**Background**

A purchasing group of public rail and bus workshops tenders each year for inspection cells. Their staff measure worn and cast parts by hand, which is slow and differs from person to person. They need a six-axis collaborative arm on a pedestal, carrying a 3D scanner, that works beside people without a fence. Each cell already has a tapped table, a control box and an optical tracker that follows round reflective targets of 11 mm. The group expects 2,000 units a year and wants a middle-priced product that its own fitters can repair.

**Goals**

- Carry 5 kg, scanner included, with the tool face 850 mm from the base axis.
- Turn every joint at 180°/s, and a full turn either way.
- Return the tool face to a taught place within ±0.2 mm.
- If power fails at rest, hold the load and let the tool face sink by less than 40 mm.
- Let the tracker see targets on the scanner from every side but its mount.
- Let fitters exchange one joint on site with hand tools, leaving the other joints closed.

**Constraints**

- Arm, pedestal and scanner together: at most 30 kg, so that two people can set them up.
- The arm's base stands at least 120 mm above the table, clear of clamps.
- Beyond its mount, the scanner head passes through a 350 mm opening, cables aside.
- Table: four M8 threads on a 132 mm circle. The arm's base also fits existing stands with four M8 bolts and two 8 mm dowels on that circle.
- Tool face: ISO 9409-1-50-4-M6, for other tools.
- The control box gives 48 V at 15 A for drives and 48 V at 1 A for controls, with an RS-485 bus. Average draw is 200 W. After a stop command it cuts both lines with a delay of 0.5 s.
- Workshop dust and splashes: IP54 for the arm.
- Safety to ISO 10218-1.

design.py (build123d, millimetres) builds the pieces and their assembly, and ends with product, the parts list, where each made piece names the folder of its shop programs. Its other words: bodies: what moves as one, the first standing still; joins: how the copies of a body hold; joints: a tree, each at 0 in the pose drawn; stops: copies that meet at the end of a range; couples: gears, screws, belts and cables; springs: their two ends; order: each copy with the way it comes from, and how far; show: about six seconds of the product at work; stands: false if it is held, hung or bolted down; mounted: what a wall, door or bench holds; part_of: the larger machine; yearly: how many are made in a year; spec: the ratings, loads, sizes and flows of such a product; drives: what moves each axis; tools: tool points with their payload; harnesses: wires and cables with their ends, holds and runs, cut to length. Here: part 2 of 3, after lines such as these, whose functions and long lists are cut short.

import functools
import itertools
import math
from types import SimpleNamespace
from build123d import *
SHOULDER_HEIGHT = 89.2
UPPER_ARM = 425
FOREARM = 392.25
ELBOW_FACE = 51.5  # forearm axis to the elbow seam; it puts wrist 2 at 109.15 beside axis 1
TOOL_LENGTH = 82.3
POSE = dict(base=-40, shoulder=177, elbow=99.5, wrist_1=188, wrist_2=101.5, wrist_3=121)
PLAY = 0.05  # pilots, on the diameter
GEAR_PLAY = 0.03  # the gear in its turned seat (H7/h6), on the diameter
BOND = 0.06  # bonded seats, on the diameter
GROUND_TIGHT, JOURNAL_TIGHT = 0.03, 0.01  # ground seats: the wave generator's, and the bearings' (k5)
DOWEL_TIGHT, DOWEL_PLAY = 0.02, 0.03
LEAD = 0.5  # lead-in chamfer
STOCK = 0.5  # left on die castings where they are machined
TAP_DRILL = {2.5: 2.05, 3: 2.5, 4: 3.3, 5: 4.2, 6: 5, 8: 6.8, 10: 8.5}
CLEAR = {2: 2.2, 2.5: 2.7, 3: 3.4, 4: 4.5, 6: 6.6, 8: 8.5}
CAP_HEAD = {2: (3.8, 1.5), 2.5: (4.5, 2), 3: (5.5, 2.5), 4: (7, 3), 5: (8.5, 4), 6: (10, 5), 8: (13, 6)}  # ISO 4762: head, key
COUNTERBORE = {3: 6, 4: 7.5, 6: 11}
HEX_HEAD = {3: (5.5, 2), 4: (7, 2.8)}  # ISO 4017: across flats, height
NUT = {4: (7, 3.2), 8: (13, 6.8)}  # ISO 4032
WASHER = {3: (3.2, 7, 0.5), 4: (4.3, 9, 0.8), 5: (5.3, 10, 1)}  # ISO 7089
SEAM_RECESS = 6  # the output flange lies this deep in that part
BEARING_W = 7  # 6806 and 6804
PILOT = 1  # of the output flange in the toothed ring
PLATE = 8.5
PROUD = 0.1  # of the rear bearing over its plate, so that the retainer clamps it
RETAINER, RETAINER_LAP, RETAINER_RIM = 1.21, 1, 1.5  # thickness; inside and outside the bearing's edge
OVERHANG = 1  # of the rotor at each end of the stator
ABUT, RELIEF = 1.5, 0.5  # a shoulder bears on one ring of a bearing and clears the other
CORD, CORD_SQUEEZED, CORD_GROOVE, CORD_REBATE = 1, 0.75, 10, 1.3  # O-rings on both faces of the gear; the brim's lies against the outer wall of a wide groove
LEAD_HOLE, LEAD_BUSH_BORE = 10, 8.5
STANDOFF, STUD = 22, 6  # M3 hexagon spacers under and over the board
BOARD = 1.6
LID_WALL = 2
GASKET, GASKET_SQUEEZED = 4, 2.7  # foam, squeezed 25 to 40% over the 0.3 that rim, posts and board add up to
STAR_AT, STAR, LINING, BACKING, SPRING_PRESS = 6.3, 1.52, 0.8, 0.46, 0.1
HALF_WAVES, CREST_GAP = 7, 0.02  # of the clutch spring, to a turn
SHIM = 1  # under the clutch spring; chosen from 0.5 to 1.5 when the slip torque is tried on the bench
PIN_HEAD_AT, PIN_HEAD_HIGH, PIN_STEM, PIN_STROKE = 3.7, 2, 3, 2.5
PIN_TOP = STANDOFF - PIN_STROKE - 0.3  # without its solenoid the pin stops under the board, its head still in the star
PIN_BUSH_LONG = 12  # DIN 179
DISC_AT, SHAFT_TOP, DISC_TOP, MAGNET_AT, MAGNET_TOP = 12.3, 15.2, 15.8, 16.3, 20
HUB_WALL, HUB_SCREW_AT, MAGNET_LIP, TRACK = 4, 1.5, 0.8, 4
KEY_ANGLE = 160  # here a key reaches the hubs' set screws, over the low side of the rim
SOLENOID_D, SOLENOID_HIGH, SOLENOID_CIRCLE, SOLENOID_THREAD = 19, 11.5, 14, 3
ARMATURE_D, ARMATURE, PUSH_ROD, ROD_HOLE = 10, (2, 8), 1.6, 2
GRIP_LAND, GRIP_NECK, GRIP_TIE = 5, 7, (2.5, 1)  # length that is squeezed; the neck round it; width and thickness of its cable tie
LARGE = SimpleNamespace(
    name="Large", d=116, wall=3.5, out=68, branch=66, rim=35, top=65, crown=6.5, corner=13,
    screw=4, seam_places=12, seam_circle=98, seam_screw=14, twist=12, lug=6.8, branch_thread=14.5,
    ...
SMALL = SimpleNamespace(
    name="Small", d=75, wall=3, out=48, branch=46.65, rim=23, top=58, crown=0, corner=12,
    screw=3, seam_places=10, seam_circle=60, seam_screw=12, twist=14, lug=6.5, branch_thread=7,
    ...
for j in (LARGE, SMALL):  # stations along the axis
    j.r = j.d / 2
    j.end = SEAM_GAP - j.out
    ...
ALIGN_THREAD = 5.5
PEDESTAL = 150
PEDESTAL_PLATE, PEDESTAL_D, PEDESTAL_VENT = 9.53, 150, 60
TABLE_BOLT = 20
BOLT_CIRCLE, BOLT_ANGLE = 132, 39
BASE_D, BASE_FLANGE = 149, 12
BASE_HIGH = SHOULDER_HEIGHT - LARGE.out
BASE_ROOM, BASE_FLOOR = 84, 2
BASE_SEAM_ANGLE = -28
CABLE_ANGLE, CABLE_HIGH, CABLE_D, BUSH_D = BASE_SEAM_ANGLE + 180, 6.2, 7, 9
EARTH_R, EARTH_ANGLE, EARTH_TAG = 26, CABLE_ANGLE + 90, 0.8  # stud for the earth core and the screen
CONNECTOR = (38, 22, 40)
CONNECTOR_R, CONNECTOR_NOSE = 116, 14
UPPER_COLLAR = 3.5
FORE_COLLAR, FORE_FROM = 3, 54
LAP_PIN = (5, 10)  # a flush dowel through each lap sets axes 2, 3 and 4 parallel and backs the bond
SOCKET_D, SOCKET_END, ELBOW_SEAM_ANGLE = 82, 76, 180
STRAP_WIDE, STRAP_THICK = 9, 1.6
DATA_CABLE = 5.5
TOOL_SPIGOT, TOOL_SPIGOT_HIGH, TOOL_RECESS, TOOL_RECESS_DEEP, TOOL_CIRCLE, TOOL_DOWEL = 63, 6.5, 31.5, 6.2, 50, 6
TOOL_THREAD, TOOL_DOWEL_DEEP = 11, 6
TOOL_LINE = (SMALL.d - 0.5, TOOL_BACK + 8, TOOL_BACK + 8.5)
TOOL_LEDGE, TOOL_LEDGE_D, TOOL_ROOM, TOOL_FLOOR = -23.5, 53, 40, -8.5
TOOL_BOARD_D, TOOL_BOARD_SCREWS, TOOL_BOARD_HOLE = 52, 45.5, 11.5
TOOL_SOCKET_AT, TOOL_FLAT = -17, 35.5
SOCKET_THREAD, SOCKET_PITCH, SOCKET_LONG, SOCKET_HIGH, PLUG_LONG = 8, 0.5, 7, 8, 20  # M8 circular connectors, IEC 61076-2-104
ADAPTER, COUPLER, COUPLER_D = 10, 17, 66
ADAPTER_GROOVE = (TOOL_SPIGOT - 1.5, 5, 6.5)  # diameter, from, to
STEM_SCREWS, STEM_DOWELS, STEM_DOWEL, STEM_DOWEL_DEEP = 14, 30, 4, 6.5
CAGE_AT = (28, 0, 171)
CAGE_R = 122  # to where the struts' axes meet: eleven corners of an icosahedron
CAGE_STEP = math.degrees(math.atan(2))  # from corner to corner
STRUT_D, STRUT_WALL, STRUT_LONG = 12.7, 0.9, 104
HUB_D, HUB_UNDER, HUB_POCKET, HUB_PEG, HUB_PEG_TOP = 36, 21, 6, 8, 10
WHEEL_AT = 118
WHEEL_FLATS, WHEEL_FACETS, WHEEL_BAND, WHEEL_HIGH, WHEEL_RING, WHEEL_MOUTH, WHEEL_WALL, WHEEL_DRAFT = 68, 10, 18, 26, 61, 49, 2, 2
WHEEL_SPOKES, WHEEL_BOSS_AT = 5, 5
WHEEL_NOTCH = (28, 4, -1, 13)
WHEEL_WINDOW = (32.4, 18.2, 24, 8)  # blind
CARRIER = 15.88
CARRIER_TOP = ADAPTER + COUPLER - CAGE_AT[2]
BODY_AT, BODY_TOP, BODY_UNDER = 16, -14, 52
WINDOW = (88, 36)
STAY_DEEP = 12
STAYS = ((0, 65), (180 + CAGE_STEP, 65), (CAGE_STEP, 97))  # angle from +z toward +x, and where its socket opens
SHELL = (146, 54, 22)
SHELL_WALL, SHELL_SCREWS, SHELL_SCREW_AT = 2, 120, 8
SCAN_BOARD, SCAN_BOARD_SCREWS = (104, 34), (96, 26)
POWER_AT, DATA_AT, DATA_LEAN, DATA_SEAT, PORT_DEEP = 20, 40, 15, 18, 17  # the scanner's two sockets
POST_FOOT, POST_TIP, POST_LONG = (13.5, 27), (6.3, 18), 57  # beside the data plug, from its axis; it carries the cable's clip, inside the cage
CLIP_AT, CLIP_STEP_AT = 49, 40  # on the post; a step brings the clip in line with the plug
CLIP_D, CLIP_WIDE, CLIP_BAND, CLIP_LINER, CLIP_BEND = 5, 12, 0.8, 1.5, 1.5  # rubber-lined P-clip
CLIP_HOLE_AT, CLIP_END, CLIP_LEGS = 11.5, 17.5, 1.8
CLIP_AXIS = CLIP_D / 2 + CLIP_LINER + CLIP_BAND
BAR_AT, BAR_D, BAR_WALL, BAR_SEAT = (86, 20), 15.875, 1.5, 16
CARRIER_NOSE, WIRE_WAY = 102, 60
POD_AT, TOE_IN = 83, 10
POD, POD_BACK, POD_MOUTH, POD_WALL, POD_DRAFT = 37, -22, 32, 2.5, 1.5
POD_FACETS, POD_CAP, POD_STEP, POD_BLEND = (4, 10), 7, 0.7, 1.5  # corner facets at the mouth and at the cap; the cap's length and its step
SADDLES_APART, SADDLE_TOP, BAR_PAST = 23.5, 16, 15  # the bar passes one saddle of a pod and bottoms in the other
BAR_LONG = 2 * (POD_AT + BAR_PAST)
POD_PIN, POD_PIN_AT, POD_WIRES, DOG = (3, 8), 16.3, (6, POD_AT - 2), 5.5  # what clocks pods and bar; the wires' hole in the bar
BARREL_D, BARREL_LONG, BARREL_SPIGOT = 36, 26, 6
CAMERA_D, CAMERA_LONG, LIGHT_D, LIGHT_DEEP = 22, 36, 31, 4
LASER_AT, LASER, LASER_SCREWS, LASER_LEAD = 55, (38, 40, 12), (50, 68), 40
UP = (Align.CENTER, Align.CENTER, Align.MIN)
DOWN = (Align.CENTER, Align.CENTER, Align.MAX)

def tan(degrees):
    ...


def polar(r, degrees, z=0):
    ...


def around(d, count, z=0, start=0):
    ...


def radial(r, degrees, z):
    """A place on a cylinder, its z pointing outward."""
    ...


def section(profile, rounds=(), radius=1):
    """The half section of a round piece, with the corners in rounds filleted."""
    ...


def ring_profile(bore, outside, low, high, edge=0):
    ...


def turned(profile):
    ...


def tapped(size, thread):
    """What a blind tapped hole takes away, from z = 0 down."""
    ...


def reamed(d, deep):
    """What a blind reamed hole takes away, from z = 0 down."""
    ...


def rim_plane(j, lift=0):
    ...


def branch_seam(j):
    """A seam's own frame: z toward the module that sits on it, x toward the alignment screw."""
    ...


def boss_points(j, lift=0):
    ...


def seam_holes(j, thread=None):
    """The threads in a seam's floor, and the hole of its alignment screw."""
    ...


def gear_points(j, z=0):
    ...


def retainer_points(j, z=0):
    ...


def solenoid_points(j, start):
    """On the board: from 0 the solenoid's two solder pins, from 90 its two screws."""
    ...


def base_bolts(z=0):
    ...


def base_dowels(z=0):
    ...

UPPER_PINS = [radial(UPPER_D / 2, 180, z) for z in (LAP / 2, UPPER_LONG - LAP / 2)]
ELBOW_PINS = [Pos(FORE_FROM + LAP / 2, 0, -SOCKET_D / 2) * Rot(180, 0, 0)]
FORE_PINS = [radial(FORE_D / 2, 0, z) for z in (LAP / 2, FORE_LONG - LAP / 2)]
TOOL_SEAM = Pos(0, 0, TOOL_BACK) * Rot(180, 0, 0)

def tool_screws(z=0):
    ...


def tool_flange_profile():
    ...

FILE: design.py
def make_tool_flange():
    with BuildPart() as flange:
        revolve(section(tool_flange_profile()), Axis.Z)
        revolve(section(ring_profile(TOOL_LINE[0], SMALL.d + 1, *TOOL_LINE[1:])), Axis.Z, mode=Mode.SUBTRACT)
        with Locations(TOOL_SEAM):
            add(seam_holes(SMALL), mode=Mode.SUBTRACT)
        with Locations(*tool_screws()):
            add(tapped(6, TOOL_THREAD), mode=Mode.SUBTRACT)
        with Locations((-TOOL_CIRCLE / 2, 0, 0)):
            Hole(TOOL_DOWEL / 2, TOOL_DOWEL_DEEP)
            Hole(TOOL_DOWEL / 2 - 0.1, TOOL_DOWEL_DEEP + 1)
        with Locations(*[Pos(p) * Rot(180, 0, 0) for p in around(TOOL_BOARD_SCREWS, 2, TOOL_LEDGE, 90)]):
            add(tapped(2.5, 5.5), mode=Mode.SUBTRACT)
        with Locations(radial(TOOL_FLAT, 0, TOOL_SOCKET_AT)):
            Box(13, 30, 5, align=UP, mode=Mode.SUBTRACT)
            Cylinder(SOCKET_THREAD / 2, TOOL_FLAT - TOOL_ROOM / 2 + 2, align=DOWN, mode=Mode.SUBTRACT)
    return flange.part


def make_tool_board():
    with BuildPart() as board:
        with BuildSketch():
            Circle(TOOL_BOARD_D / 2)
            Circle(TOOL_BOARD_HOLE / 2, mode=Mode.SUBTRACT)
            with Locations(*around(TOOL_BOARD_SCREWS, 2, 0, 90)):
                Circle(CLEAR[2.5] / 2, mode=Mode.SUBTRACT)
        extrude(amount=BOARD)
    return board.part


# ================================================================ scanner
def adapter_profile():
    pilot = (TOOL_RECESS - PLAY) / 2
    return [(10, -4), (pilot, -4, LEAD), (pilot, 0), (TOOL_SPIGOT / 2, 0, 1), (TOOL_SPIGOT / 2, ADAPTER, LEAD), (10, ADAPTER, LEAD)]


def make_adapter():
    with BuildPart() as plate:
        revolve(section(adapter_profile()), Axis.Z)
        revolve(section(ring_profile(ADAPTER_GROOVE[0], TOOL_SPIGOT + 1, *ADAPTER_GROOVE[1:])), Axis.Z, mode=Mode.SUBTRACT)
        with Locations(*tool_screws()):
            Hole(CLEAR[6] / 2)
        with Locations((-TOOL_CIRCLE / 2, 0, 0)):
            Hole((TOOL_DOWEL - DOWEL_TIGHT) / 2)
    return plate.part


def coupler_profile():
    return [(0, 0), (TOOL_SPIGOT / 2 + PLAY, 0), (TOOL_SPIGOT / 2 + PLAY, -1.5, 0.3), (COUPLER_D / 2, -1.5, 0.3), (COUPLER_D / 2, COUPLER, 1.5), (0, COUPLER)]


def make_coupler():
    with BuildPart() as disc:
        revolve(section(coupler_profile()), Axis.Z)
        with Locations(*tool_screws(COUPLER), *[Pos(p) * Rot(180, 0, 0) for p in around(STEM_SCREWS, 2)]):
            Cylinder(CLEAR[6] / 2, COUPLER, align=DOWN, mode=Mode.SUBTRACT)
            Cylinder(COUNTERBORE[6] / 2, 6.2, align=DOWN, mode=Mode.SUBTRACT)
        with Locations(Pos(-TOOL_CIRCLE / 2, 0, 0) * Rot(180, 0, 0)):
            add(reamed(TOOL_DOWEL, TOOL_DOWEL_DEEP), mode=Mode.SUBTRACT)
        with Locations(*around(STEM_DOWELS, 2, COUPLER)):
            add(reamed(STEM_DOWEL + DOWEL_TIGHT, STEM_DOWEL_DEEP), mode=Mode.SUBTRACT)
    return disc.part


def stem_places(apart):
    return [Pos(x - CAGE_AT[0], 0, CARRIER_TOP) * Rot(180, 0, 0) for x, _, _ in around(apart, 2)]


def stay_place(angle, r):
    return Rot(0, angle, 0) * Pos(0, 0, r)


POWER_PORT = Pos(POWER_AT, 0, BODY_TOP) * Rot(180, 0, 0)
DATA_PORT = Pos(DATA_AT, 0, BODY_TOP - polar(DATA_SEAT / 2, DATA_LEAN)[1]) * Rot(0, -DATA_LEAN, 0) * Rot(180, 0, 0)
CLIP_SEAT = DATA_PORT * Pos(CLIP_HOLE_AT, CLIP_AXIS - CLIP_LEGS, CLIP_AT) * Rot(-90, 0, 0)


def carrier_outline():
    """In the scanner's x and z: stem, body, the data socket's seat and post, a lug for each stay, and the nose that holds the camera bar."""
    port = lambda x, z: (lambda p: (p.X, p.Z))((DATA_PORT * Pos(x, 0, z)).position)
    on_body = lambda x: port(x, (x - DATA_SEAT / 2) * tan(DATA_LEAN))
    post = [on_body(-DATA_SEAT / 2), port(-DATA_SEAT / 2, 0), on_body(DATA_SEAT / 2), on_body(POST_FOOT[0]), port(POST_TIP[0], CLIP_STEP_AT),
            *(port(x, POST_LONG) for x in POST_TIP), on_body(POST_FOOT[1])]
    lug = lambda k, side: (lambda p: (p.X, p.Z))((stay_place(*STAYS[k]) * Pos(9.6 * side, 0, 0)).position)
    stem, nose = -CAGE_AT[0], CARRIER_NOSE
    with BuildSketch() as outline:
        Polygon((stem - 20, CARRIER_TOP - STOCK), (stem + 20, CARRIER_TOP - STOCK), (stem + 20, -70), (8, BODY_TOP), *post, (78, BODY_TOP), (nose, 8), (nose, 26), lug(2, 1), (lug(2, -1)[0], BODY_UNDER),
                (lug(0, 1)[0], BODY_UNDER), lug(0, 1), lug(0, -1), (lug(0, -1)[0], 45), (-62, 45), (-75, 32), (-75, 0), (-58, -13), lug(1, 1), lug(1, -1), (stem - 20, -44), align=None)
        fillet(outline.vertices(), 2)
        with Locations((0, BODY_AT)):
            RectangleRounded(*WINDOW, 2, mode=Mode.SUBTRACT)
        with Locations((stem, -75)):
            SlotOverall(84, 20, rotation=90, mode=Mode.SUBTRACT)
    return outline.sketch


def carrier_screws():
    """(x, z) of the M3 threads through the carrier: four for the board, two for the shells."""
    board = [(x * SCAN_BOARD_SCREWS[0] / 2, BODY_AT + z * SCAN_BOARD_SCREWS[1] / 2) for x in (-1, 1) for z in (-1, 1)]
    return board + [(x * SHELL_SCREWS / 2, SHELL_SCREW_AT) for x in (-1, 1)]


def make_carrier():
    with BuildPart() as carrier:
        extrude(Plane.XZ * carrier_outline(), amount=CARRIER / 2, both=True)
        split(bisect_by=Plane.XY.offset(CARRIER_TOP), keep=Keep.TOP)  # the stem's end is milled square
        with BuildSketch(Plane.XZ):
            with Locations(BAR_AT):
                Circle(BAR_SEAT / 2)
            with Locations(*carrier_screws()):
                Circle(1.5)
        extrude(amount=CARRIER, both=True, mode=Mode.SUBTRACT)
        with Locations(*[stay_place(*stay) for stay in STAYS]):
            Cylinder(STRUT_D / 2 + 0.05, 2 * STAY_DEEP, mode=Mode.SUBTRACT)
        with Locations(*stem_places(STEM_SCREWS)):
            add(tapped(6, TOOL_THREAD), mode=Mode.SUBTRACT)
        with Locations(*stem_places(STEM_DOWELS)):
            add(reamed(STEM_DOWEL - DOWEL_TIGHT, STEM_DOWEL_DEEP), mode=Mode.SUBTRACT)
        with Locations(*[(x, 0, BODY_UNDER) for x in LASER_SCREWS]):
            add(tapped(3, ALIGN_THREAD), mode=Mode.SUBTRACT)
        with Locations((LASER_LEAD, 0, BODY_UNDER)):  # laser leads
            Cylinder(2.5, 20, align=DOWN, mode=Mode.SUBTRACT)
        with Locations(POWER_PORT, DATA_PORT):
            Cylinder(SOCKET_THREAD / 2, PORT_DEEP, align=DOWN, mode=Mode.SUBTRACT)
        with Locations(CLIP_SEAT):
            Box(POST_FOOT[1], 2 * (CLIP_AT - CLIP_STEP_AT), CARRIER, align=UP, mode=Mode.SUBTRACT)
            Hole(2.5, CARRIER)
        with Locations(radial(CARRIER_NOSE, 0, BAR_AT[1])):  # the cameras' wire way; a set screw shuts it, and its dog clocks the bar
            Cylinder(TAP_DRILL[8] / 2, WIRE_WAY, align=DOWN, mode=Mode.SUBTRACT)
            Cylinder(4, TOOL_THREAD, align=DOWN, mode=Mode.SUBTRACT)
    return carrier.part


def shell_form(inset):
    with BuildPart() as form:
        with BuildSketch():
            RectangleRounded(SHELL[0] - 2 * inset, SHELL[1] - 2 * inset, 22 - inset)
        extrude(amount=SHELL[2] - inset, taper=4)
        fillet(form.edges().group_by(Axis.Z)[-1], 12 - inset)
        with Locations(*[(x, SHELL_SCREW_AT - BODY_AT, SHELL_WALL - inset) for x, _ in carrier_screws()[4:]]):
            Cone(3.2 + 0.8 * inset, 4 + 0.8 * inset, SHELL[2], align=UP, mode=Mode.SUBTRACT)
    return form.part


def make_scanner_shell():
    with BuildPart() as shell:
        add(shell_form(0))
        add(shell_form(SHELL_WALL), mode=Mode.SUBTRACT)
        with Locations(*[(x, SHELL_SCREW_AT - BODY_AT) for x, _ in carrier_screws()[4:]]):
            Hole(CLEAR[3] / 2)
    return shell.part


def bar_holes():
    """Through one wall: diameter, angle, place. For the wires, then for the set screw's dog and the pods' dowels"""
    ends = lambda d, at: [(d, 90, side * at) for side in (-1, 1)]
    return [(7, 180, 0), *ends(*POD_WIRES)], [(DOG + DOWEL_PLAY, 0, 0), *ends(POD_PIN[0] + DOWEL_PLAY, POD_AT - POD_PIN_AT)]


def make_camera_bar():
    with BuildPart() as bar:
        revolve(section(ring_profile(BAR_D - 2 * BAR_WALL, BAR_D, -BAR_LONG / 2, BAR_LONG / 2)), Axis.Z)
        for d, angle, z in itertools.chain(*bar_holes()):
            with Locations(radial(0, angle, z)):
                Cylinder(d / 2, BAR_D, align=UP, mode=Mode.SUBTRACT)
    return bar.part


def pod_room(inset):
    r, floor = POD / 2 - inset, POD_BACK + inset
    corner = (r - (POD_MOUTH - floor) * tan(POD_DRAFT), floor)
    with BuildPart() as room:
        revolve(section([(0, floor), corner, (r, POD_MOUTH), (0, POD_MOUTH)], [corner], 5 - inset), Axis.Z)
    return room.part


def pod_outline(z, facet, inset=0):
    wide = POD - 2 * ((POD_MOUTH - z) * tan(POD_DRAFT) + inset)
    with BuildSketch(Plane.XY.offset(z)) as outline:
        Rectangle(wide, wide)
        chamfer(outline.vertices(), facet - inset)
        fillet(outline.vertices(), POD_BLEND)
    return outline.sketch


def pod_casting():
    with BuildPart() as room:
        add(pod_room(POD_WALL))
        with BuildSketch(Plane.XY.offset(SADDLE_TOP)):
            with GridLocations(0, SADDLES_APART + POD, 1, 2):
                Rectangle(POD, POD)
        extrude(amount=POD_BACK - SADDLE_TOP, taper=-POD_DRAFT, mode=Mode.SUBTRACT)
    cap = POD_BACK + POD_CAP
    with BuildPart() as pod:
        loft([pod_outline(POD_MOUTH, POD_FACETS[0]), pod_outline(cap, POD_FACETS[1])], ruled=True)
        extrude(pod_outline(cap, POD_FACETS[1], POD_STEP), amount=-POD_CAP, taper=POD_DRAFT)
        fillet(pod.edges().group_by(Axis.Z)[0], 1)
        add(room.part, mode=Mode.SUBTRACT)
    return pod.part


POD_HOLE = Rot(90 - TOE_IN, 0, 0)
POD_PIN_PLACE = POD_HOLE * radial(BAR_D / 2 - BAR_WALL - 1, 90, POD_PIN_AT)


def make_camera_pod():
    with BuildPart() as pod:
        add(pod_casting())
        with Locations(POD_HOLE * Pos(0, 0, -BAR_PAST)):
            Cylinder(BAR_SEAT / 2, POD, align=UP, mode=Mode.SUBTRACT)
        with Locations(POD_PIN_PLACE):
            Cylinder((POD_PIN[0] - DOWEL_TIGHT) / 2, POD_PIN[1] + 1, align=UP, mode=Mode.SUBTRACT)
    return pod.part


def camera_barrel_profile():
    spigot = POD / 2 - POD_WALL - 0.2
    return [((CAMERA_D + BOND) / 2, -BARREL_SPIGOT), (spigot, -BARREL_SPIGOT, LEAD), (spigot, 0), (BARREL_D / 2, 0), (BARREL_D / 2, 2), (BARREL_D / 2 - 1, BARREL_LONG, LEAD),
            (LIGHT_D / 2, BARREL_LONG), (LIGHT_D / 2, BARREL_LONG - LIGHT_DEEP), ((CAMERA_D + BOND) / 2, BARREL_LONG - LIGHT_DEEP, LEAD)]


def make_camera_barrel():
    return turned(camera_barrel_profile())


def strut(long):
    return turned(ring_profile(STRUT_D - 2 * STRUT_WALL, STRUT_D, 0, long))


def stay_length(k):
    return CAGE_R - HUB_UNDER + HUB_POCKET - STAYS[k][1] + STAY_DEEP


def make_strut():
    return strut(STRUT_LONG)


def make_long_stay():
    return strut(stay_length(0))


def make_short_stay():
    return strut(stay_length(2))


def make_cage_hub():
    """Five cradles, open outward, in which the struts are bonded; their axes meet at the origin."""
    r, slope, peg = STRUT_D / 2 + 0.05, CAGE_STEP / 2, HUB_PEG / 2
    with BuildPart() as cradle:
        with BuildSketch(Plane(Rot(0, 90 + slope, 0))):
            with BuildLine():
                bed = CenterArc((0, 0), r, -87, 174)
                Polyline(bed @ 1, bed @ 1 + (bed % 1) * 30, bed @ 0 - (bed % 0) * 30, bed @ 0)
            make_face()
        extrude(amount=HUB_D, both=True)
        with Locations((0, 0, -HUB_UNDER)):
            Cone(6.6, 5.6, 2 * HUB_UNDER, align=UP, mode=Mode.SUBTRACT)
        split(bisect_by=Plane.YZ.offset(3.5), keep=Keep.TOP)
    with BuildPart() as hub:
        revolve(section([(1.6, -2), (3, -2), (3.4, HUB_POCKET - HUB_UNDER), (r, HUB_POCKET - HUB_UNDER), (r + 0.2, -HUB_UNDER), (HUB_D / 2, -HUB_UNDER), (HUB_D / 2 - 0.05, 2.5 - HUB_UNDER),
                         (HUB_D / 2 - 1.5, -5), (12.6, -5), (12.3, -10),
                         (5.8, -10), (5.3, WHEEL_AT + WHEEL_BOSS_AT - CAGE_R), (peg, WHEEL_AT + WHEEL_BOSS_AT - CAGE_R), (peg - 0.15, HUB_PEG_TOP, LEAD), (1.9, HUB_PEG_TOP)]), Axis.Z)
        with PolarLocations(0, 5):
            add(cradle.part, mode=Mode.SUBTRACT)
    return hub.part


def wheel_room(inset):
    r = WHEEL_FLATS / 2 - inset
    return turned([(0, 0), (r, 0), (r - WHEEL_BAND * tan(WHEEL_DRAFT), WHEEL_BAND), (WHEEL_RING / 2 - inset / 2, WHEEL_HIGH - WHEEL_WALL), (0, WHEEL_HIGH - WHEEL_WALL)])


def wheel_cuts(r, tip, base, wide):
    with BuildPart() as cuts:
        for k in range(WHEEL_FACETS):
            with BuildSketch(Plane.YZ.rotated((0, 0, (k + 0.5) * 360 / WHEEL_FACETS)).offset(r)):
                side = math.copysign(wide / 2, tip - base)
                Polygon((-side, base), (side, base), (0, tip), align=None)
        extrude(amount=WHEEL_FLATS)
    return cuts.part


def make_target_wheel():
    under, corner = WHEEL_HIGH - WHEEL_WALL, WHEEL_FLATS / 2 + 2
    with BuildPart() as wheel:
        with BuildSketch():
            RegularPolygon(WHEEL_FLATS / 2, WHEEL_FACETS, major_radius=False, rotation=180 / WHEEL_FACETS)
        extrude(amount=WHEEL_HIGH, taper=WHEEL_DRAFT)
        revolve(section([(WHEEL_MOUTH / 2 - 1, 0), (corner, 0), (corner, WHEEL_BAND - 3), (WHEEL_RING / 2, WHEEL_HIGH), (WHEEL_MOUTH / 2, WHEEL_HIGH)]), Axis.Z, mode=Mode.INTERSECT)
        for cut in (wheel_room(WHEEL_WALL), wheel_cuts(*WHEEL_NOTCH), wheel_cuts(*WHEEL_WINDOW)):
            add(cut, mode=Mode.SUBTRACT)
        with BuildSketch(Plane.XY.offset(under)):
            with PolarLocations(HUB_PEG / 2 + 1, WHEEL_SPOKES):
                Rectangle(WHEEL_RING / 2 - HUB_PEG / 2 - 0.3, 2.2, align=(Align.MIN, Align.CENTER))
        extrude(amount=-5, taper=WHEEL_DRAFT)
        revolve(section([(HUB_PEG / 2 + 0.05, WHEEL_BOSS_AT), (5.8, WHEEL_BOSS_AT), (6.2, under - WHEEL_WALL), (7.9, under - WHEEL_WALL), (8, under), (0, under), (0, under - WHEEL_WALL),
                         (HUB_PEG / 2 - 0.25, under - WHEEL_WALL)]), Axis.Z)
    return wheel.part


def dot_places():
    facet = Pos(WHEEL_FLATS / 2, 0, 0) * Rot(0, 90 - WHEEL_DRAFT, 0) * Pos(-WHEEL_BAND / 2, 0, 0)
    return [Rot(0, 0, k * 360 / WHEEL_FACETS) * facet for k in range(WHEEL_FACETS)] + [Pos(0, 0, WHEEL_HIGH - WHEEL_WALL)]


def make_scanner_board():
    with BuildPart() as board:
        with BuildSketch():
            RectangleRounded(*SCAN_BOARD, 2)
            with GridLocations(*SCAN_BOARD_SCREWS, 2, 2):
                Circle(1.6, mode=Mode.SUBTRACT)
        extrude(amount=BOARD)
    return board.part


# ================================================================ bought units, to their catalogue sizes
def drilled(profile, points, d):
    with BuildPart() as unit:
        revolve(section(profile), Axis.Z)
        with Locations(*points):
            Cylinder(d / 2, 200, mode=Mode.SUBTRACT)
    return unit.part


def flexspline(j):
    r, under, outside = j.teeth / 2, j.seat - j.brim, (j.gear_d - GEAR_PLAY) / 2
    return drilled([(r - 0.5, j.cam_at), (r, j.cam_at), (r, under), (outside, under), (outside, j.seat, LEAD), (j.race / 2, j.seat), (j.race / 2, under + 0.5), (r - 0.5, under + 0.5)],
                   gear_points(j), CLEAR[j.screw])


def roller_track(j, r):
    middle = j.seat - (j.gear_ring + j.brim) / 2
    return [(r, middle - 2.2), (r + 2.2, middle), (r, middle + 2.2)]


def roller_outer_ring(j):
    r, low, high, outside = j.race / 2, j.seat - j.gear_ring, j.seat - j.brim, (j.gear_d - GEAR_PLAY) / 2
    return drilled([(r, low), (outside, low), (outside, high), (r, high), *roller_track(j, r)[::-1]], gear_points(j), CLEAR[j.screw])


def output_points(j, z=0):
    return around(j.out_circle, j.out_screws, z, 180 / j.out_screws)


def roller_inner_ring(j):
    r, low, high = j.race / 2 - PLAY, j.hub + j.spline_w, j.seat - j.brim - 0.7
    with BuildPart() as ring:
        revolve(section([(j.teeth / 2 + 0.8, low), (r, low), *roller_track(j, r), (r, high), (j.teeth / 2 + 0.8, high)]), Axis.Z)
        with Locations(*output_points(j, low)):
            Cylinder(j.screw / 2, 2 * j.screw, align=UP, mode=Mode.SUBTRACT)
    return ring.part


def toothed_ring(j):
    r, top, step = j.teeth / 2 + PLAY, j.hub + j.spline_w, j.hub + PILOT + CORD_SQUEEZED
    return drilled([(j.pilot / 2, j.hub, 0.2), (j.spline_d / 2, j.hub), (j.spline_d / 2, top), (r, top), (r, step), (j.pilot / 2, step)], output_points(j), CLEAR[j.screw])


def wave_generator(j):
    r, low, high = j.teeth / 2 - 0.5 - PLAY, j.cam_at, j.cam_at + j.spline_w
    return turned([(j.cam_bore / 2, low), (r - 4, low), (r - 4, low + 1), (r - 1, low + 1), (r - 1, low), (r, low), (r, high), (r - 1, high), (r - 1, high - 1), (r - 4, high - 1), (r - 4, high), (j.cam_bore / 2, high, 0.2)])


def stator_stack(j):
    with BuildPart() as stack:
        revolve(section(ring_profile(j.gap_d, j.stator, j.stack_at, j.stack_at + j.stack)), Axis.Z)
        with PolarLocations(j.gap_d / 2, 18):
            Box(2.4, 1.2, 100, mode=Mode.SUBTRACT)
    return stack.part


def stator_windings(j):
    with BuildPart() as windings:
        for low in (j.stack_at - j.coil_end, j.stack_at + j.stack):
            revolve(section(ring_profile(j.gap_d + 2.6, j.stator - 2 * j.coil_rim, low, low + j.coil_end, 1)), Axis.Z)
    return windings.part


def rotor(j):
    outer = j.gap_d / 2 - 0.6
    with BuildPart() as ring:
        revolve(section(ring_profile(j.rotor_bore, 2 * outer, j.stack_at - OVERHANG, j.stack_at + j.stack + OVERHANG, 0.4)), Axis.Z)
        with PolarLocations(outer, 16):
            Box(3, 0.5, 100, mode=Mode.SUBTRACT)  # between the magnets
    return ring.part


def bearing_ring(j, outer):
    r, middle = j.journal / 2 + 1.9 + PLAY * outer, BEARING_W / 2
    seat = (j.bearing if outer else j.journal) / 2
    side = [(r, 0.3), (seat - 1.6, 0.3), (seat - 1.6, 0)] if outer else [(r, 0)]
    return turned([(r, middle + 1), (r + 1, middle), (r, middle - 1), *side, (seat, 0, 0.4), (seat, BEARING_W, 0.4), *[(x, BEARING_W - z) for x, z in side[::-1]]])


def lip_seal(bore, outside, wide):
    r, back = bore / 2, outside / 2
    return turned([(r + 0.8, 0), (back, 0, 0.4), (back, wide), (back - 1, wide), (back - 1, 1), (r + 1.4, 1), (r + 0.7, wide - 0.3), (r, wide - 0.3), (r, wide - 1)])


def circlip(j):
    groove, thick, back, lug = j.clip
    with BuildPart() as ring:
        with BuildSketch():
            with Locations((0, 0.2 * back)):
                Circle(groove / 2 + 0.8 * back)
            Rectangle(12, groove / 2 + lug - 1, align=(Align.CENTER, Align.MAX))
            Circle(groove / 2, mode=Mode.SUBTRACT)
            Rectangle(3.6, groove, align=(Align.CENTER, Align.MAX), mode=Mode.SUBTRACT)
            with Locations(*[(x, -groove / 2 - lug / 2 + 1) for x in (-4, 4)]):
                Circle(0.9, mode=Mode.SUBTRACT)
        extrude(amount=thick)
    return ring.part


def waved_strip(bore, d, thick, path, closed):
    """A flat strip wound round the axis; path: angles and heights of its underside."""
    edges = [Edge.make_spline([polar(size / 2, angle, z - SPRING_PRESS / 2) for angle, z in path], periodic=closed) for size in (bore, d)]
    with BuildPart() as strip:
        extrude(Face.make_surface_from_curves(*edges), amount=thick, dir=(0, 0, 1))
    return strip.part


def wave_spring(j):
    """Three waves."""
    swing = j.wave_high + SPRING_PRESS - j.wave[2]
    return waved_strip(*j.wave, [(angle, swing * (1 - math.cos(math.radians(3 * angle))) / 2) for angle in range(0, 360, 10)], True)


def clutch_spring(j):
    """Crest to crest: with an odd number of half waves to a turn, each trough stands on a crest of the turn below."""
    bore, d, thick, turns = j.clutch
    rise = (j.clutch_high + SPRING_PRESS + CREST_GAP) / turns
    peaks = [k // HALF_WAVES * rise + k % 2 * (rise - thick - CREST_GAP) for k in range(HALF_WAVES * turns)]
    heights = [low + (high - low) * (1 - math.cos(math.pi * step / 4)) / 2 for low, high in itertools.pairwise(peaks) for step in range(4)] + peaks[-1:]
    return waved_strip(bore, d, thick, [(k * 90 / HALF_WAVES, z) for k, z in enumerate(heights)], False)


def clutch_shim(j):
    return turned(ring_profile(j.journal + 0.1, j.clutch[1], 0, SHIM))


def pin_bush(j):
    return turned(ring_profile(j.pin, j.pin_bush, 0, PIN_BUSH_LONG, 0.3))


def o_ring(bore):
    with BuildPart() as ring:
        Torus((bore + CORD) / 2, CORD / 2)
    return ring.part


def hub_screw_place(bore, low):
    """The head of the set screw in an encoder's hub."""
    return radial(bore / 2 + HUB_WALL - 0.02, 0, low + HUB_SCREW_AT)


def encoder_hub(profile, low):
    with BuildPart() as hub:
        revolve(section(profile), Axis.Z)
        with Locations(radial(0, 0, low + HUB_SCREW_AT)):
            Cylinder(1, 30, align=UP, mode=Mode.SUBTRACT)
    return hub.part


def encoder_disc(j):
    """Its disc lies on the shaft's end."""
    r, hub, lip = (j.journal + JOURNAL_TIGHT + DOWEL_PLAY) / 2, j.shaft_flats / 2 + HUB_WALL, j.journal / 2 - ABUT
    return encoder_hub([(r, DISC_AT, 0.2), (hub, DISC_AT), (hub, SHAFT_TOP), (j.disc / 2, SHAFT_TOP), (j.disc / 2, DISC_TOP), (lip, DISC_TOP), (lip, SHAFT_TOP), (r, SHAFT_TOP)], DISC_AT)


def encoder_ring(j):
    """Its lip stops on the cable tube's end; the raised band is the magnetic track."""
    r, rim, lip, top, under = j.ring_seat / 2, j.magnet / 2, j.tube_bore / 2 + 0.2, MAGNET_TOP - 0.3, MAGNET_TOP - MAGNET_LIP
    return encoder_hub([(r, MAGNET_AT, 0.2), (rim, MAGNET_AT), (rim, MAGNET_TOP), (rim - TRACK, MAGNET_TOP), (rim - TRACK, top), (lip, top), (lip, under), (r, under)], MAGNET_AT)


def reader(long, wide, gap, over):
    """An encoder's reading head, hanging from z = 0 down to its gap above the track."""
    with BuildPart() as head:
        Box(long, wide, STANDOFF - over - gap, align=DOWN)
    return head.part


def make_solenoid():
    low, high, rod, room = ARMATURE[0], ARMATURE[1] + PIN_STROKE, PUSH_ROD / 2 + 0.1, ARMATURE_D / 2 + PLAY
    with BuildPart() as can:
        revolve(section([(rod, 0), (SOLENOID_D / 2, 0), (SOLENOID_D / 2, SOLENOID_HIGH, LEAD), (1.6, SOLENOID_HIGH), (1.6, high), (room, high), (room, low), (rod, low)]), Axis.Z)
        with Locations(*around(SOLENOID_CIRCLE, 2)):
            Cylinder(0.4, BOARD + 1, align=DOWN)
        with Locations(*around(SOLENOID_CIRCLE, 2, 0, 90)):
            Cylinder(1, SOLENOID_THREAD, align=UP, mode=Mode.SUBTRACT)
    return can.part


def make_solenoid_plunger():
    tip, (low, high) = PIN_TOP - STANDOFF - BOARD, ARMATURE
    return turned([(0, tip), (PUSH_ROD / 2, tip), (PUSH_ROD / 2, low), (ARMATURE_D / 2, low), (ARMATURE_D / 2, high), (1.5, high), (1.5, SOLENOID_HIGH), (0, SOLENOID_HIGH)])


def hexagon(across, z=0):
    with BuildSketch(Plane.XY.offset(z)) as sketch:
        RegularPolygon(across / 2, 6, major_radius=False)
    return sketch.sketch


def standoff(long, stud):
    with BuildPart() as spacer:
        extrude(hexagon(5.5), amount=long)
        Cylinder(1.5, stud, align=DOWN)
        with Locations((0, 0, long)):
            Hole(1.5, 7)
    return spacer.part


def cap_screw(size, long):
    head, key = CAP_HEAD[size]
    with BuildPart() as screw:
        Cylinder(head / 2, size, align=UP)
        Cylinder(size / 2, long, align=DOWN)
        extrude(hexagon(key, size), amount=-0.55 * size, mode=Mode.SUBTRACT)
    return screw.part


def hex_screw(size, long):
    across, high = HEX_HEAD[size]
    with BuildPart() as screw:
        extrude(hexagon(across), amount=high)
        Cylinder(size / 2, long, align=DOWN)
    return screw.part


def button_screw(long):
    with BuildPart() as screw:
        revolve(section([(0, -long), (1.5, -long), (1.5, 0), (2.85, 0), (2.85, 0.3), (2.3, 1.1), (1.3, 1.65), (0, 1.65)]), Axis.Z)
        extrude(hexagon(2, 1.65), amount=-1.1, mode=Mode.SUBTRACT)
    return screw.part


def set_screw(size, long, key, dog=0):
    with BuildPart() as screw:
        Cylinder(size / 2, long - dog, align=DOWN)
        if dog:
            Cylinder(DOG / 2, long, align=DOWN)
        extrude(hexagon(key), amount=-0.4 * size, mode=Mode.SUBTRACT)
    return screw.part


def nut(size):
    with BuildPart() as hexagon_nut:
        extrude(hexagon(NUT[size][0]), amount=NUT[size][1])
        Hole(size / 2)
    return hexagon_nut.part


def washer(size):
    return turned(ring_profile(*WASHER[size][:2], 0, WASHER[size][2]))


def dowel(d, long):
    return turned([(0, 0), (d / 2, 0, LEAD), (d / 2, long, LEAD), (0, long)])


def make_cable_bush():
    """Its wall is squeezed by a fifth between hole and cable."""
    bore, seat = CABLE_D / 2 - 0.1, BUSH_D / 2 + 0.15
    return turned([(bore, -10), (seat, -10, LEAD), (seat, 0), (5.8, 0), (5.8, 2), (4.3, 6), (bore, 6)])


def sleeve_grommet(hole):
    bore, seat = (hole - LEAD_HOLE + LEAD_BUSH_BORE) / 2, hole / 2 + 0.1
    return turned([(bore, -5), (seat, -5, 0.3), (seat, 0), (seat + 1, 0), (seat + 1, 1), (bore, 1, LEAD)])


def grip_grommet(hole, bundle):
    """It snaps into a board and squeezes the link's wires on the joint's axis."""
    bore, seat = bundle / 2 - 0.1, hole / 2 + 0.1
    return turned([(bore, -0.8, 0.4), (seat + 0.4, -0.8, 0.4), (seat + 0.4, 0), (seat, 0), (seat, BOARD), (seat + 0.7, BOARD), (seat + 0.7, BOARD + 0.8), (bore, BOARD + 0.8, 0.8)])


def link_grip(j):
    """It snaps into the board. The wires are free in its funnel, and a cable tie squeezes its neck on them."""
    bore, seat, neck = j.bundle / 2 - 0.1, j.board_hole / 2 + 0.1, GRIP_NECK / 2
    return turned([(bore + 0.8, -0.8), (seat + 0.4, -0.8, 0.4), (seat + 0.4, 0), (seat, 0), (seat, BOARD), (seat + 0.7, BOARD), (seat + 0.7, BOARD + 0.8),
                   (neck, BOARD + 0.8), (neck, j.neck), (bore, j.neck, LEAD), (bore, j.neck - GRIP_LAND)])


def make_grip_tie():
    wide, thick = GRIP_TIE
    with BuildPart() as tie:
        revolve(section(ring_profile(GRIP_NECK - 0.2, GRIP_NECK - 0.2 + 2 * thick, -wide, 0)), Axis.Z)
        with Locations((GRIP_NECK / 2, 0, -wide)):
            Box(3.5, 4.5, wide + thick, align=(Align.MIN, Align.CENTER, Align.MIN))
    return tie.part


def make_base_connector():
    with BuildPart() as hood:
        with Locations((0, 0, CONNECTOR_NOSE)):
            Box(*CONNECTOR, align=UP)
        fillet(hood.edges().filter_by(Axis.Y), 4)
        with BuildSketch(Plane.XZ.offset(CONNECTOR[1] / 2)):
            with Locations((0, CONNECTOR_NOSE + CONNECTOR[2] / 2)):
                with GridLocations(28, 30, 2, 2):
                    Circle(2)
        extrude(amount=-2, mode=Mode.SUBTRACT)
        Cylinder(8, CONNECTOR_NOSE, align=UP)
        Box(*CONNECTOR[:2], 7, align=UP)
    return hood.part


def strap(d, head_angle):
    """A cable tie round a tube of d and the data cable, which lies at +x."""
    r, cable = d / 2, DATA_CABLE / 2 + 0.1
    leaves = math.degrees(math.acos((r - cable) / (r + cable)))
    with BuildPart() as tie:
        with BuildSketch():
            for more, mode in ((STRAP_THICK, Mode.ADD), (0, Mode.SUBTRACT)):
                with BuildLine():
                    big = CenterArc((0, 0), r + more, leaves, 360 - 2 * leaves)
                    small = CenterArc((r + cable, 0), cable + more, -leaves, 2 * leaves)
                    Line(big @ 1, small @ 0)
                    Line(small @ 1, big @ 0)
                make_face(mode=mode)
        extrude(amount=STRAP_WIDE / 2, both=True)
        with Locations(radial(r + 0.5, head_angle, 0)):
            Box(12, 12, 6, align=UP)
    return tie.part

def make_clip_band():
    r, bend, upper = CLIP_AXIS - CLIP_BAND / 2, CLIP_BEND + CLIP_BAND / 2, CLIP_LEGS - CLIP_BAND / 2
    fall = math.degrees(math.asin((CLIP_AXIS - upper - bend) / (r + bend)))
    knee = polar(r + bend, fall)[0]
    with BuildPart() as band:
        with BuildLine(Plane.XZ) as path:
            Line((CLIP_END, CLIP_BAND / 2), (0, CLIP_BAND / 2))
            CenterArc((0, CLIP_AXIS), r, -90, -270 - fall)
            CenterArc((knee, upper + bend), bend, 180 - fall, 90 + fall)
            Line((knee, upper), (CLIP_END, upper))
        with BuildSketch(Plane(origin=(CLIP_END, 0, CLIP_BAND / 2), x_dir=(0, 1, 0), z_dir=(-1, 0, 0))):
            Rectangle(CLIP_WIDE, CLIP_BAND)
        sweep(path=path.line)
        with Locations((CLIP_HOLE_AT, 0)):
            Hole(WASHER[5][0] / 2)
        fillet(band.edges().filter_by(Axis.Z).group_by(Axis.X)[-1], 0.4 * CLIP_WIDE)
    return band.part


def make_clip_liner():
    with BuildPart() as liner:
        with BuildSketch(Plane.YZ) as channel:  # it grips the band's edges
            with Locations((0, CLIP_LINER / 2)):
                Rectangle(CLIP_WIDE + 2.4, 2 * CLIP_BAND + CLIP_LINER)
            with Locations((0, CLIP_BAND / 2)):
                Rectangle(CLIP_WIDE + 0.1, CLIP_BAND + 0.1, mode=Mode.SUBTRACT)
            with Locations((0, -0.5)):
                Rectangle(CLIP_WIDE - 4, 1.2, mode=Mode.SUBTRACT)
        extrude(amount=3.6)
        revolve(channel.sketch, axis=Axis((0, 0, CLIP_AXIS), (0, 1, 0)), revolution_arc=272)
        split(bisect_by=Plane.XY)
    return liner.part


def make_socket():
    with BuildPart() as socket:
        extrude(hexagon(10), amount=2)
        revolve(section([(0, -1), (3.2, -1), (3.2, -SOCKET_LONG), (SOCKET_THREAD / 2, -SOCKET_LONG), (SOCKET_THREAD / 2, SOCKET_HIGH), (0, SOCKET_HIGH)]), Axis.Z)
    return socket.part


def make_plug():
    return turned([(4, 2.5), (5.3, 2.5, LEAD), (5.3, 10), (4.6, 10), (4.6, 16), (3.5, PLUG_LONG), (0, PLUG_LONG), (0, SOCKET_HIGH), (4, SOCKET_HIGH)])


def make_camera():
    front = BARREL_LONG - 1
    return turned([(0, front - CAMERA_LONG), (CAMERA_D / 2, front - CAMERA_LONG, LEAD), (CAMERA_D / 2, front), (9, front), (8.5, front - 2), (5, front - 1), (0, front - 0.6)])


def make_laser_cluster():
    with BuildPart() as cluster:
        with BuildSketch():
            RectangleRounded(*LASER[:2], 6)
        extrude(amount=LASER[2])
        with Locations(*[(x - LASER_AT, 0, LASER[2]) for x in LASER_SCREWS]):
            CounterBoreHole(CLEAR[3] / 2, COUNTERBORE[3] / 2, 4.5)
        with Locations((10, 13, LASER[2]), (10, -13, LASER[2]), (-4, 13, LASER[2])):
            Hole(4, 1.5)
    return cluster.part


# ================================================================ where the links stand
def turn(degrees):
    return Rot(0, 0, degrees)


def point(place, *local):
    return [round(v, 4) for v in (place * Pos(*local)).position]


def way(place, *local):
    return [round(v, 7) for v in (place * Pos(*local)).position - place.position]


FLIP = Rot(180, 0, 0)
TABLE = Pos(0, 0, TABLE_BOLT - PEDESTAL_PLATE)  # its top; the bolts reach into it
BASE = TABLE * Pos(0, 0, PEDESTAL)
BASE_SEAM = BASE * Pos(0, 0, BASE_HIGH) * turn(BASE_SEAM_ANGLE)
H1 = BASE * Pos(0, 0, SHOULDER_HEIGHT) * turn(POSE["base"])
H2 = H1 * branch_seam(LARGE) * Pos(0, 0, LARGE.out) * turn(POSE["shoulder"] + 180)
H3 = H2 * Pos(UPPER_ARM, 0, 0) * turn(180)
ELBOW = H3 * Pos(0, 0, -LARGE.out - ELBOW_FACE) * turn(POSE["elbow"])
H4 = ELBOW * Pos(FOREARM, 0, 0) * Rot(0, 180, 0)
H5 = H4 * Pos(0, 0, -SMALL.out - SMALL.branch) * turn(POSE["wrist_1"]) * Rot(0, -90, 0)
H6 = H5 * Pos(0, 0, -SMALL.out - SMALL.branch) * turn(POSE["wrist_2"]) * Rot(0, -90, 0)
TOOL = H6 * Pos(0, 0, -TOOL_LENGTH) * turn(POSE["wrist_3"]) * FLIP
SCANNER = TOOL * Pos(CAGE_AT)

# name, size, housing's place, seam on its output, body of the housing, body of the output
AXES = [SimpleNamespace(name=n, j=j, at=at, seam=seam, case=case, output=output) for n, j, at, seam, case, output in (
    ("base", LARGE, H1, BASE_SEAM, "turret", "stand"),
    ("shoulder", LARGE, H2, H1 * branch_seam(LARGE), "upper arm", "turret"),
    ("elbow", LARGE, H3, ELBOW * Pos(0, 0, ELBOW_FACE) * turn(ELBOW_SEAM_ANGLE), "upper arm", "forearm"),
    ("wrist 1", SMALL, H4, H5 * branch_seam(SMALL), "forearm", "inner wrist"),
    ("wrist 2", SMALL, H5, H6 * branch_seam(SMALL), "inner wrist", "outer wrist"),
    ("wrist 3", SMALL, H6, TOOL * TOOL_SEAM, "outer wrist", "scanner"))]
LINKS = ["stand", "turret", "upper arm", "forearm", "inner wrist", "outer wrist", "scanner"]

# ================================================================ every copy: its place, body, joins and step of assembly
# Every screw in metal goes in with medium threadlocker, but for those of the plastic lids and shells.
PLACES, BODIES, JOINS = {}, {link: [] for link in LINKS}, []


def copy(piece, place, body, *joins):
    """Enters one copy; joins are (other copy, how)."""
    PLACES.setdefault(piece, []).append(place)
    name = f"{piece}-{len(PLACES[piece])}"
    BODIES.setdefault(body, []).append(name)
    JOINS.extend([name, other, how] for other, how in joins)
    return name


def put(names, place=None, side=1, travel=40):
    """A step that brings copies in along the z of place, from that side."""
    step = {"put": [names] if isinstance(names, str) else list(names)}
    return step if place is None else {**step, "from": way(place, 0, 0, side), "travel": travel}


def group(name, *steps):
    return {"group": name, "steps": list(steps)}


def sideways(name, place, rise, away=80):
    """A step that brings a copy in from the +x of its place, then down its z."""
    return {"put": [name], "path": [way(place, 0, 0, rise), way(place, away, 0, 0)]}


def seam_screws(j, seam, body):
    places = [seam * turn(a) * Pos(j.seam_circle / 2, 0, 0) * turn(30) for a in j.seam_angles]
    return [put([copy(f"Washer M{j.screw}", p, body) for p in places], seam),
            put([copy(f"Seam screw M{j.screw}", p * Pos(0, 0, WASHER[j.screw][2]), body) for p in places], seam)]


def twist_on(name, j, seam, side):
    """The screw heads pass the keyholes, and the group is twisted to the stop."""
    return {**put("@" + name, seam, side, 60), "turn": {"at": point(seam, 0, 0, 0), "axis": way(seam, 0, 0, 1), "angle": -side * j.twist}}


def alignment_screw(j, seam, body, r):
    place = seam * radial(r, 0, -SEAM_RECESS / 2)
    return put(copy("Button screw", place, body), place, travel=15)


def close_seam(j, seam, case, body, r, ring=None):
    # The PTFE ring is slit with a knife and opened round the tightened seam, and the rubber ring is stretched over the joint; both are drawn closed
    slide = copy(ring or f"{j.name} slide ring", seam, case)
    flat = copy(f"{j.name} flat ring", seam, case)
    return [{"put": [slide], "in_place": "opened"}, {"put": [flat], "in_place": "opened"}, alignment_screw(j, seam, body, r)]


def reader_points(j):
    """Under the board: the optical reader over the disc, the magnetic one over the middle of the ring's track."""
    # The ring only has to tell the motor's turn (3.6 degrees of the joint); the disc and its index give the angle within that turn.
    return (0, -j.read_r), ((TRACK - j.magnet) / 2, 0)


def joint_module(a, next_seam=False):
    """One joint, built on the bench."""
    j, at, out, rotor_body, pin_body = a.j, a.at, a.seam * Pos(0, 0, a.j.out), a.name + " rotor", a.name + " brake pin"
    own = lambda piece, place, body, *joins: copy(f"{j.name} {piece}", place, body, *joins)
    lift = lambda z: at * Pos(0, 0, z)
    a.housing = own("housing", at, a.case)
    seal = own("shaft seal", lift(j.seal_at) * FLIP, a.case, (a.housing, "press"))
    a.stator, a.windings = own("stator", at, a.case, (a.housing, "glue")), own("windings", at, a.case)
    shaft = own("motor shaft", at * turn(KEY_ANGLE), rotor_body)
    a.rotor, a.plate = own("rotor", at, rotor_body, (shaft, "glue")), own("rear plate", at, a.case)
    bush = copy("Lead bush", at * Pos(polar(j.lead_r, j.lead_angle, j.plate)), a.case, (a.plate, "press"))
    # The rear bearing is the fixed one, and takes the wave generator's thrust both ways (300 and 100 N at the gears' momentary torque): its inner ring lies
    # between shoulder and circlip, its outer ring between plate and retainer. The front one slides on the wave spring that preloads the pair.
    # Both are pressed on by their inner rings; the wave generator is pressed on with the shaft's rear end on the anvil.
    front, rear = ([own("bearing outer", lift(z), a.case), own("bearing inner", lift(z), rotor_body, (shaft, "press"))] for z in (j.front, j.back))
    wave, retainer, bearing_clip = own("wave spring", lift(j.floor), a.case), own("bearing retainer", lift(j.plate + PROUD), a.case), own("circlip", lift(j.clips[0]), rotor_body)
    retainer_screws = [copy("Retainer screw", at * Pos(p), a.case) for p in retainer_points(j, j.plate + PROUD + RETAINER)]
    standoffs = [copy("Standoff", at * turn(p) * Pos(j.post_r, 0, j.plate) * turn(30), a.case) for p in j.posts]
    a.flexspline, a.cam = own("flexspline", at, a.case), own("wave generator", at, rotor_body, (shaft, "press"))
    a.toothed = own("toothed ring", out, a.output)
    gear = [a.flexspline, own("roller outer ring", at, a.case), own("roller inner ring", out, a.output), a.toothed, a.cam]
    gear_screws = [own("gear screw", at * Pos(p) * FLIP, a.case) for p in gear_points(j, j.seat - j.gear_ring)]
    brim_ring = own("brim O-ring", lift(j.seat + CORD_SQUEEZED / 2), a.case)
    pilot_ring = own("pilot O-ring", lift(j.hub + PILOT + CORD_SQUEEZED / 2), a.output)
    flange = own("output flange", out, a.output)
    a.tube = own("cable tube", out, a.output, (flange, "press"))  # with retaining compound
    guard = copy("Mouth bush" if j is LARGE else "Lead bush", lift(j.face) * FLIP, a.output, (a.tube, "press"))
    nose_seal = own("nose seal", out * Pos(0, 0, j.seal_floor), a.output, (flange, "press"))
    flange_screws = [own("flange screw", out * Pos(p) * FLIP, a.output) for p in output_points(j, j.face + j.screw + 0.2)]
    a.pin_at = at * turn(j.pin_angle) * Pos(j.pin_r, 0, j.plate)
    guide = own("pin bush", a.pin_at * Pos(0, 0, -PLATE), a.case, (a.plate, "press"))
    a.spring, a.pin = own("brake spring", a.pin_at, a.case), own("brake pin", a.pin_at, pin_body)
    # The clutch spring squeezes the star between two linings; it slips under overload, and is counted with the rotor
    under, over = j.plate + STAR_AT - LINING, j.plate + STAR_AT + STAR
    brake = [own(piece, place, rotor_body) for piece, place in (
        ("clutch shim", lift(j.clutch_at - SHIM)), ("clutch spring", lift(j.clutch_at)), ("pressure washer", lift(under - BACKING) * turn(KEY_ANGLE)), ("friction washer", lift(under)),
        ("brake star", lift(under + LINING) * turn(j.pin_angle + 180 / j.lobes)), ("friction washer", lift(over)), ("pressure washer", lift(over + LINING) * turn(KEY_ANGLE)),
        ("circlip", lift(j.clips[1])))]
    hubs = lift(j.plate) * turn(KEY_ANGLE)
    disc, magnet = own("encoder disc", hubs, rotor_body), own("encoder ring", hubs, a.output)
    disc_screw, magnet_screw = (put(copy("Hub screw", place, body), place, travel=8) for place, body in
                                ((hubs * hub_screw_place(j.shaft_flats, DISC_AT), rotor_body), (hubs * hub_screw_place(j.ring_seat, MAGNET_AT), a.output)))
    a.board = own("drive board", lift(j.board), a.case)
    readers = [copy(piece, at * Pos(*p, j.board), a.case, (a.board, "solder")) for piece, p in zip(("Optical reader", "Magnetic reader"), reader_points(j))]
    on_board = a.pin_at * Pos(0, 0, STANDOFF + BOARD)
    a.solenoid, a.plunger = copy("Solenoid", on_board, a.case, (a.board, "solder")), copy("Solenoid plunger", on_board, pin_body)
    solenoid_screws = [copy("Solenoid screw", lift(j.board) * Pos(*p) * FLIP, a.case) for p in solenoid_points(j, 90)]
    a.grip = copy("Tool link grip" if a is AXES[-1] else f"{j.name} link grip", lift(j.board), a.case, (a.board, "press"))
    a.posts = [copy(f"{post} lid post", at * turn(p) * Pos(j.post_r, 0, j.board + BOARD) * turn(30), a.case) for p, post in j.posts.items()]
    above, below = (lambda names: put(names, at, 1, 130)), (lambda names: put(names, at, -1, 130))
    return group(
        a.name, put(a.housing), above([a.stator, a.windings]),
        group(a.name + " plate", put(a.plate), above([bush, guide]), above(rear), above(retainer), above(retainer_screws)),
        group(a.name + " shaft", put(shaft), above(a.rotor), below(front), above(f"@{a.name} plate"), above(bearing_clip)),
        above(wave), above(f"@{a.name} shaft"), above(standoffs),
        below(seal), below(brim_ring), below(gear), below(gear_screws),
        group(a.name + " output", put(flange), above(nose_seal), above(a.tube), above(pilot_ring), below(guard)), below(f"@{a.name} output"), below(flange_screws),
        above(a.spring), above(a.pin), *map(above, brake), above(disc), disc_screw, above(magnet), magnet_screw,
        group(a.name + " board", put(a.board), below(readers), above([a.solenoid, a.plunger]), below(solenoid_screws), above(a.grip)), above(f"@{a.name} board"), above(a.posts),
        *(seam_screws(j, at * branch_seam(j), a.case) if next_seam else []))


def lid_steps(a):
    j = a.j
    seal = copy(f"{j.name} gasket", a.at * rim_plane(j, (GASKET_SQUEEZED - GASKET) / 2).location, a.case)
    screws = [copy("Button screw", a.at * Pos(p), a.case) for p in boss_points(j, LID_WALL)]
    neck = a.at * Pos(0, 0, j.board + j.neck - 0.2) * turn(j.centre_plug[2])
    tie = [] if a is AXES[-1] else [{"put": [copy("Grip tie", neck, a.case, (a.grip, "tie"))], "in_place": "tied"}]
    return [*tie, put(seal, a.at, travel=60), put(copy(f"{j.name} lid", a.at, a.case), a.at, travel=60), put(screws, a.at)]


def stand_steps():
    floor, bolts = TABLE, [turn(BOLT_ANGLE + 90 * k) * Pos(BOLT_CIRCLE / 2, 0) for k in range(4)]
    foot = copy("Pedestal foot", floor, "stand")
    column = copy("Pedestal column", TABLE * Pos(0, 0, PEDESTAL_PLATE), "stand", (foot, "weld"))  # MIG fillets all round
    head = copy("Pedestal head", BASE * Pos(0, 0, -PEDESTAL_PLATE), "stand", (column, "weld"))
    bracket, bush = copy("Base bracket", BASE, "stand"), BASE * radial(BASE_D / 2, CABLE_ANGLE, CABLE_HIGH)
    earth = BASE * Pos(polar(EARTH_R, EARTH_ANGLE))
    return [put(foot), put(column, floor), put(head, floor),
            *[sideways(copy("Table bolt", TABLE * p * Pos(0, 0, PEDESTAL_PLATE), "stand"), p, 30) for p in bolts],
            put([copy("Base dowel", BASE * Pos(p), "stand", (head, "press")) for p in base_dowels(-8)], floor),
            group("bracket", put(bracket), put(copy("Earth stud", earth, "stand", (bracket, "press")), floor, -1)), put("@bracket", floor),
            put([copy("Base bolt", BASE * Pos(p), "stand") for p in base_bolts(BASE_FLANGE)], floor),
            *[sideways(copy("Base nut", BASE * p * Pos(0, 0, -PEDESTAL_PLATE) * FLIP, "stand"), p, -20) for p in bolts],
            put(copy("Cable bush", bush, "stand", (bracket, "press")), bush),
            put(copy("Base connector", TABLE * Pos(polar(CONNECTOR_R, CABLE_ANGLE)) * turn(20), "stand"), floor),
            put(copy("Earth nut", earth * Pos(0, 0, BASE_FLOOR + EARTH_TAG), "stand"), floor),
            *seam_screws(LARGE, BASE_SEAM, "stand")]


def lap_pin(place, body, *pieces):
    """Pressed in flush while the adhesive is wet."""
    return put(copy("Lap dowel", place * Pos(0, 0, -LAP_PIN[1]), body, *[(piece, "press") for piece in pieces]), place)


def upper_arm_steps():
    low, high = H2 * branch_seam(LARGE), H3 * branch_seam(LARGE)
    along = low * Pos(0, 0, UPPER_COLLAR)
    tube, ends = copy("Upper tube", along, "upper arm"), []
    for seam, pin in zip((low, high), UPPER_PINS):
        flange = copy("Tube flange", seam, "upper arm", (tube, "glue"))
        ends += [put(flange, seam, -1), lap_pin(along * pin, "upper arm", tube, flange)]

    def screws(seam):
        places = [seam * turn(a) * Pos(LARGE.seam_circle / 2, 0, UPPER_COLLAR) for a in LARGE.seam_angles]
        steps = [sideways(copy(piece, p * Pos(0, 0, z), "upper arm"), p, 30, 250) for p in places for piece, z in (("Washer M4", 0), ("Tube screw", WASHER[4][2]))]
        return [*steps, alignment_screw(LARGE, seam, "upper arm", LARGE.spot)]

    return [group("upper tube", put(tube), *ends), put("@upper tube", low), *screws(low), joint_module(AXES[2]), put("@elbow", low), *screws(high)]


def forearm_group():
    along, seam = ELBOW * Rot(0, 90, 0), H4 * branch_seam(SMALL)
    elbow = copy("Elbow counterpart", ELBOW, "forearm")
    tube = copy("Forearm tube", along * Pos(0, 0, FORE_FROM), "forearm", (elbow, "glue"))
    end = copy("Forearm end", seam, "forearm", (tube, "glue"))
    return group("forearm", put(elbow), put(tube, along), lap_pin(ELBOW * ELBOW_PINS[0], "forearm", elbow, tube),
                 put(end, along), lap_pin(along * Pos(0, 0, FORE_FROM) * FORE_PINS[1], "forearm", tube, end), *seam_screws(LARGE, AXES[2].seam, "forearm"))


TOOL_SOCKET = TOOL * radial(TOOL_FLAT, 0, TOOL_SOCKET_AT)
# No two have the same pin pattern, so no plug enters a wrong socket, and the tool's 24 V can't reach the data port.
PORTS = [SimpleNamespace(socket=socket, plug=plug, pins=pins, at=at) for socket, plug, pins, at in (
    ("Socket", "Plug", 8, TOOL_SOCKET), ("Power socket", "Power plug", 3, SCANNER * POWER_PORT), ("Data socket", "Data plug", 4, SCANNER * DATA_PORT))]
CLIP = SCANNER * CLIP_SEAT * Pos(-CLIP_HOLE_AT, 0, CLIP_LEGS) * FLIP  # its loop hangs beside the post
PODS = [SCANNER * Pos(BAR_AT[0], 0, BAR_AT[1]) * turn(side) * Pos(0, POD_AT, 0) * Rot(TOE_IN, 0, 0) for side in (0, 180)]
SCAN_BOARD_AT = SCANNER * Pos(0, CARRIER / 2 + BOARD, BODY_AT) * Rot(90, 0, 0)


def tool_group():
    screws = [copy("Tool board screw", TOOL * Pos(p) * FLIP, "scanner") for p in around(TOOL_BOARD_SCREWS, 2, TOOL_LEDGE - BOARD, 90)]
    board = copy("Tool board", TOOL * Pos(0, 0, TOOL_LEDGE - BOARD), "scanner")
    return group("tool flange", put(copy("Tool flange", TOOL, "scanner")), put(copy("Socket", TOOL_SOCKET, "scanner"), TOOL_SOCKET),
                 put(board, TOOL, -1), put(copy("Tool board grip", TOOL * Pos(0, 0, TOOL_LEDGE) * FLIP, "scanner", (board, "press")), TOOL, -1),
                 put(screws, TOOL, -1), *seam_screws(SMALL, AXES[5].seam, "scanner"))


def cage_nodes():
    """z points outward and x toward a neighbour. The twelfth corner is left open for the stem."""
    ring = lambda start, tilt: [turn(start + 72 * k) * Rot(0, tilt, 0) * turn(180 * (tilt < 90)) for k in range(5)]
    return [Location(), *ring(0, CAGE_STEP), *ring(180, 180 - CAGE_STEP)]
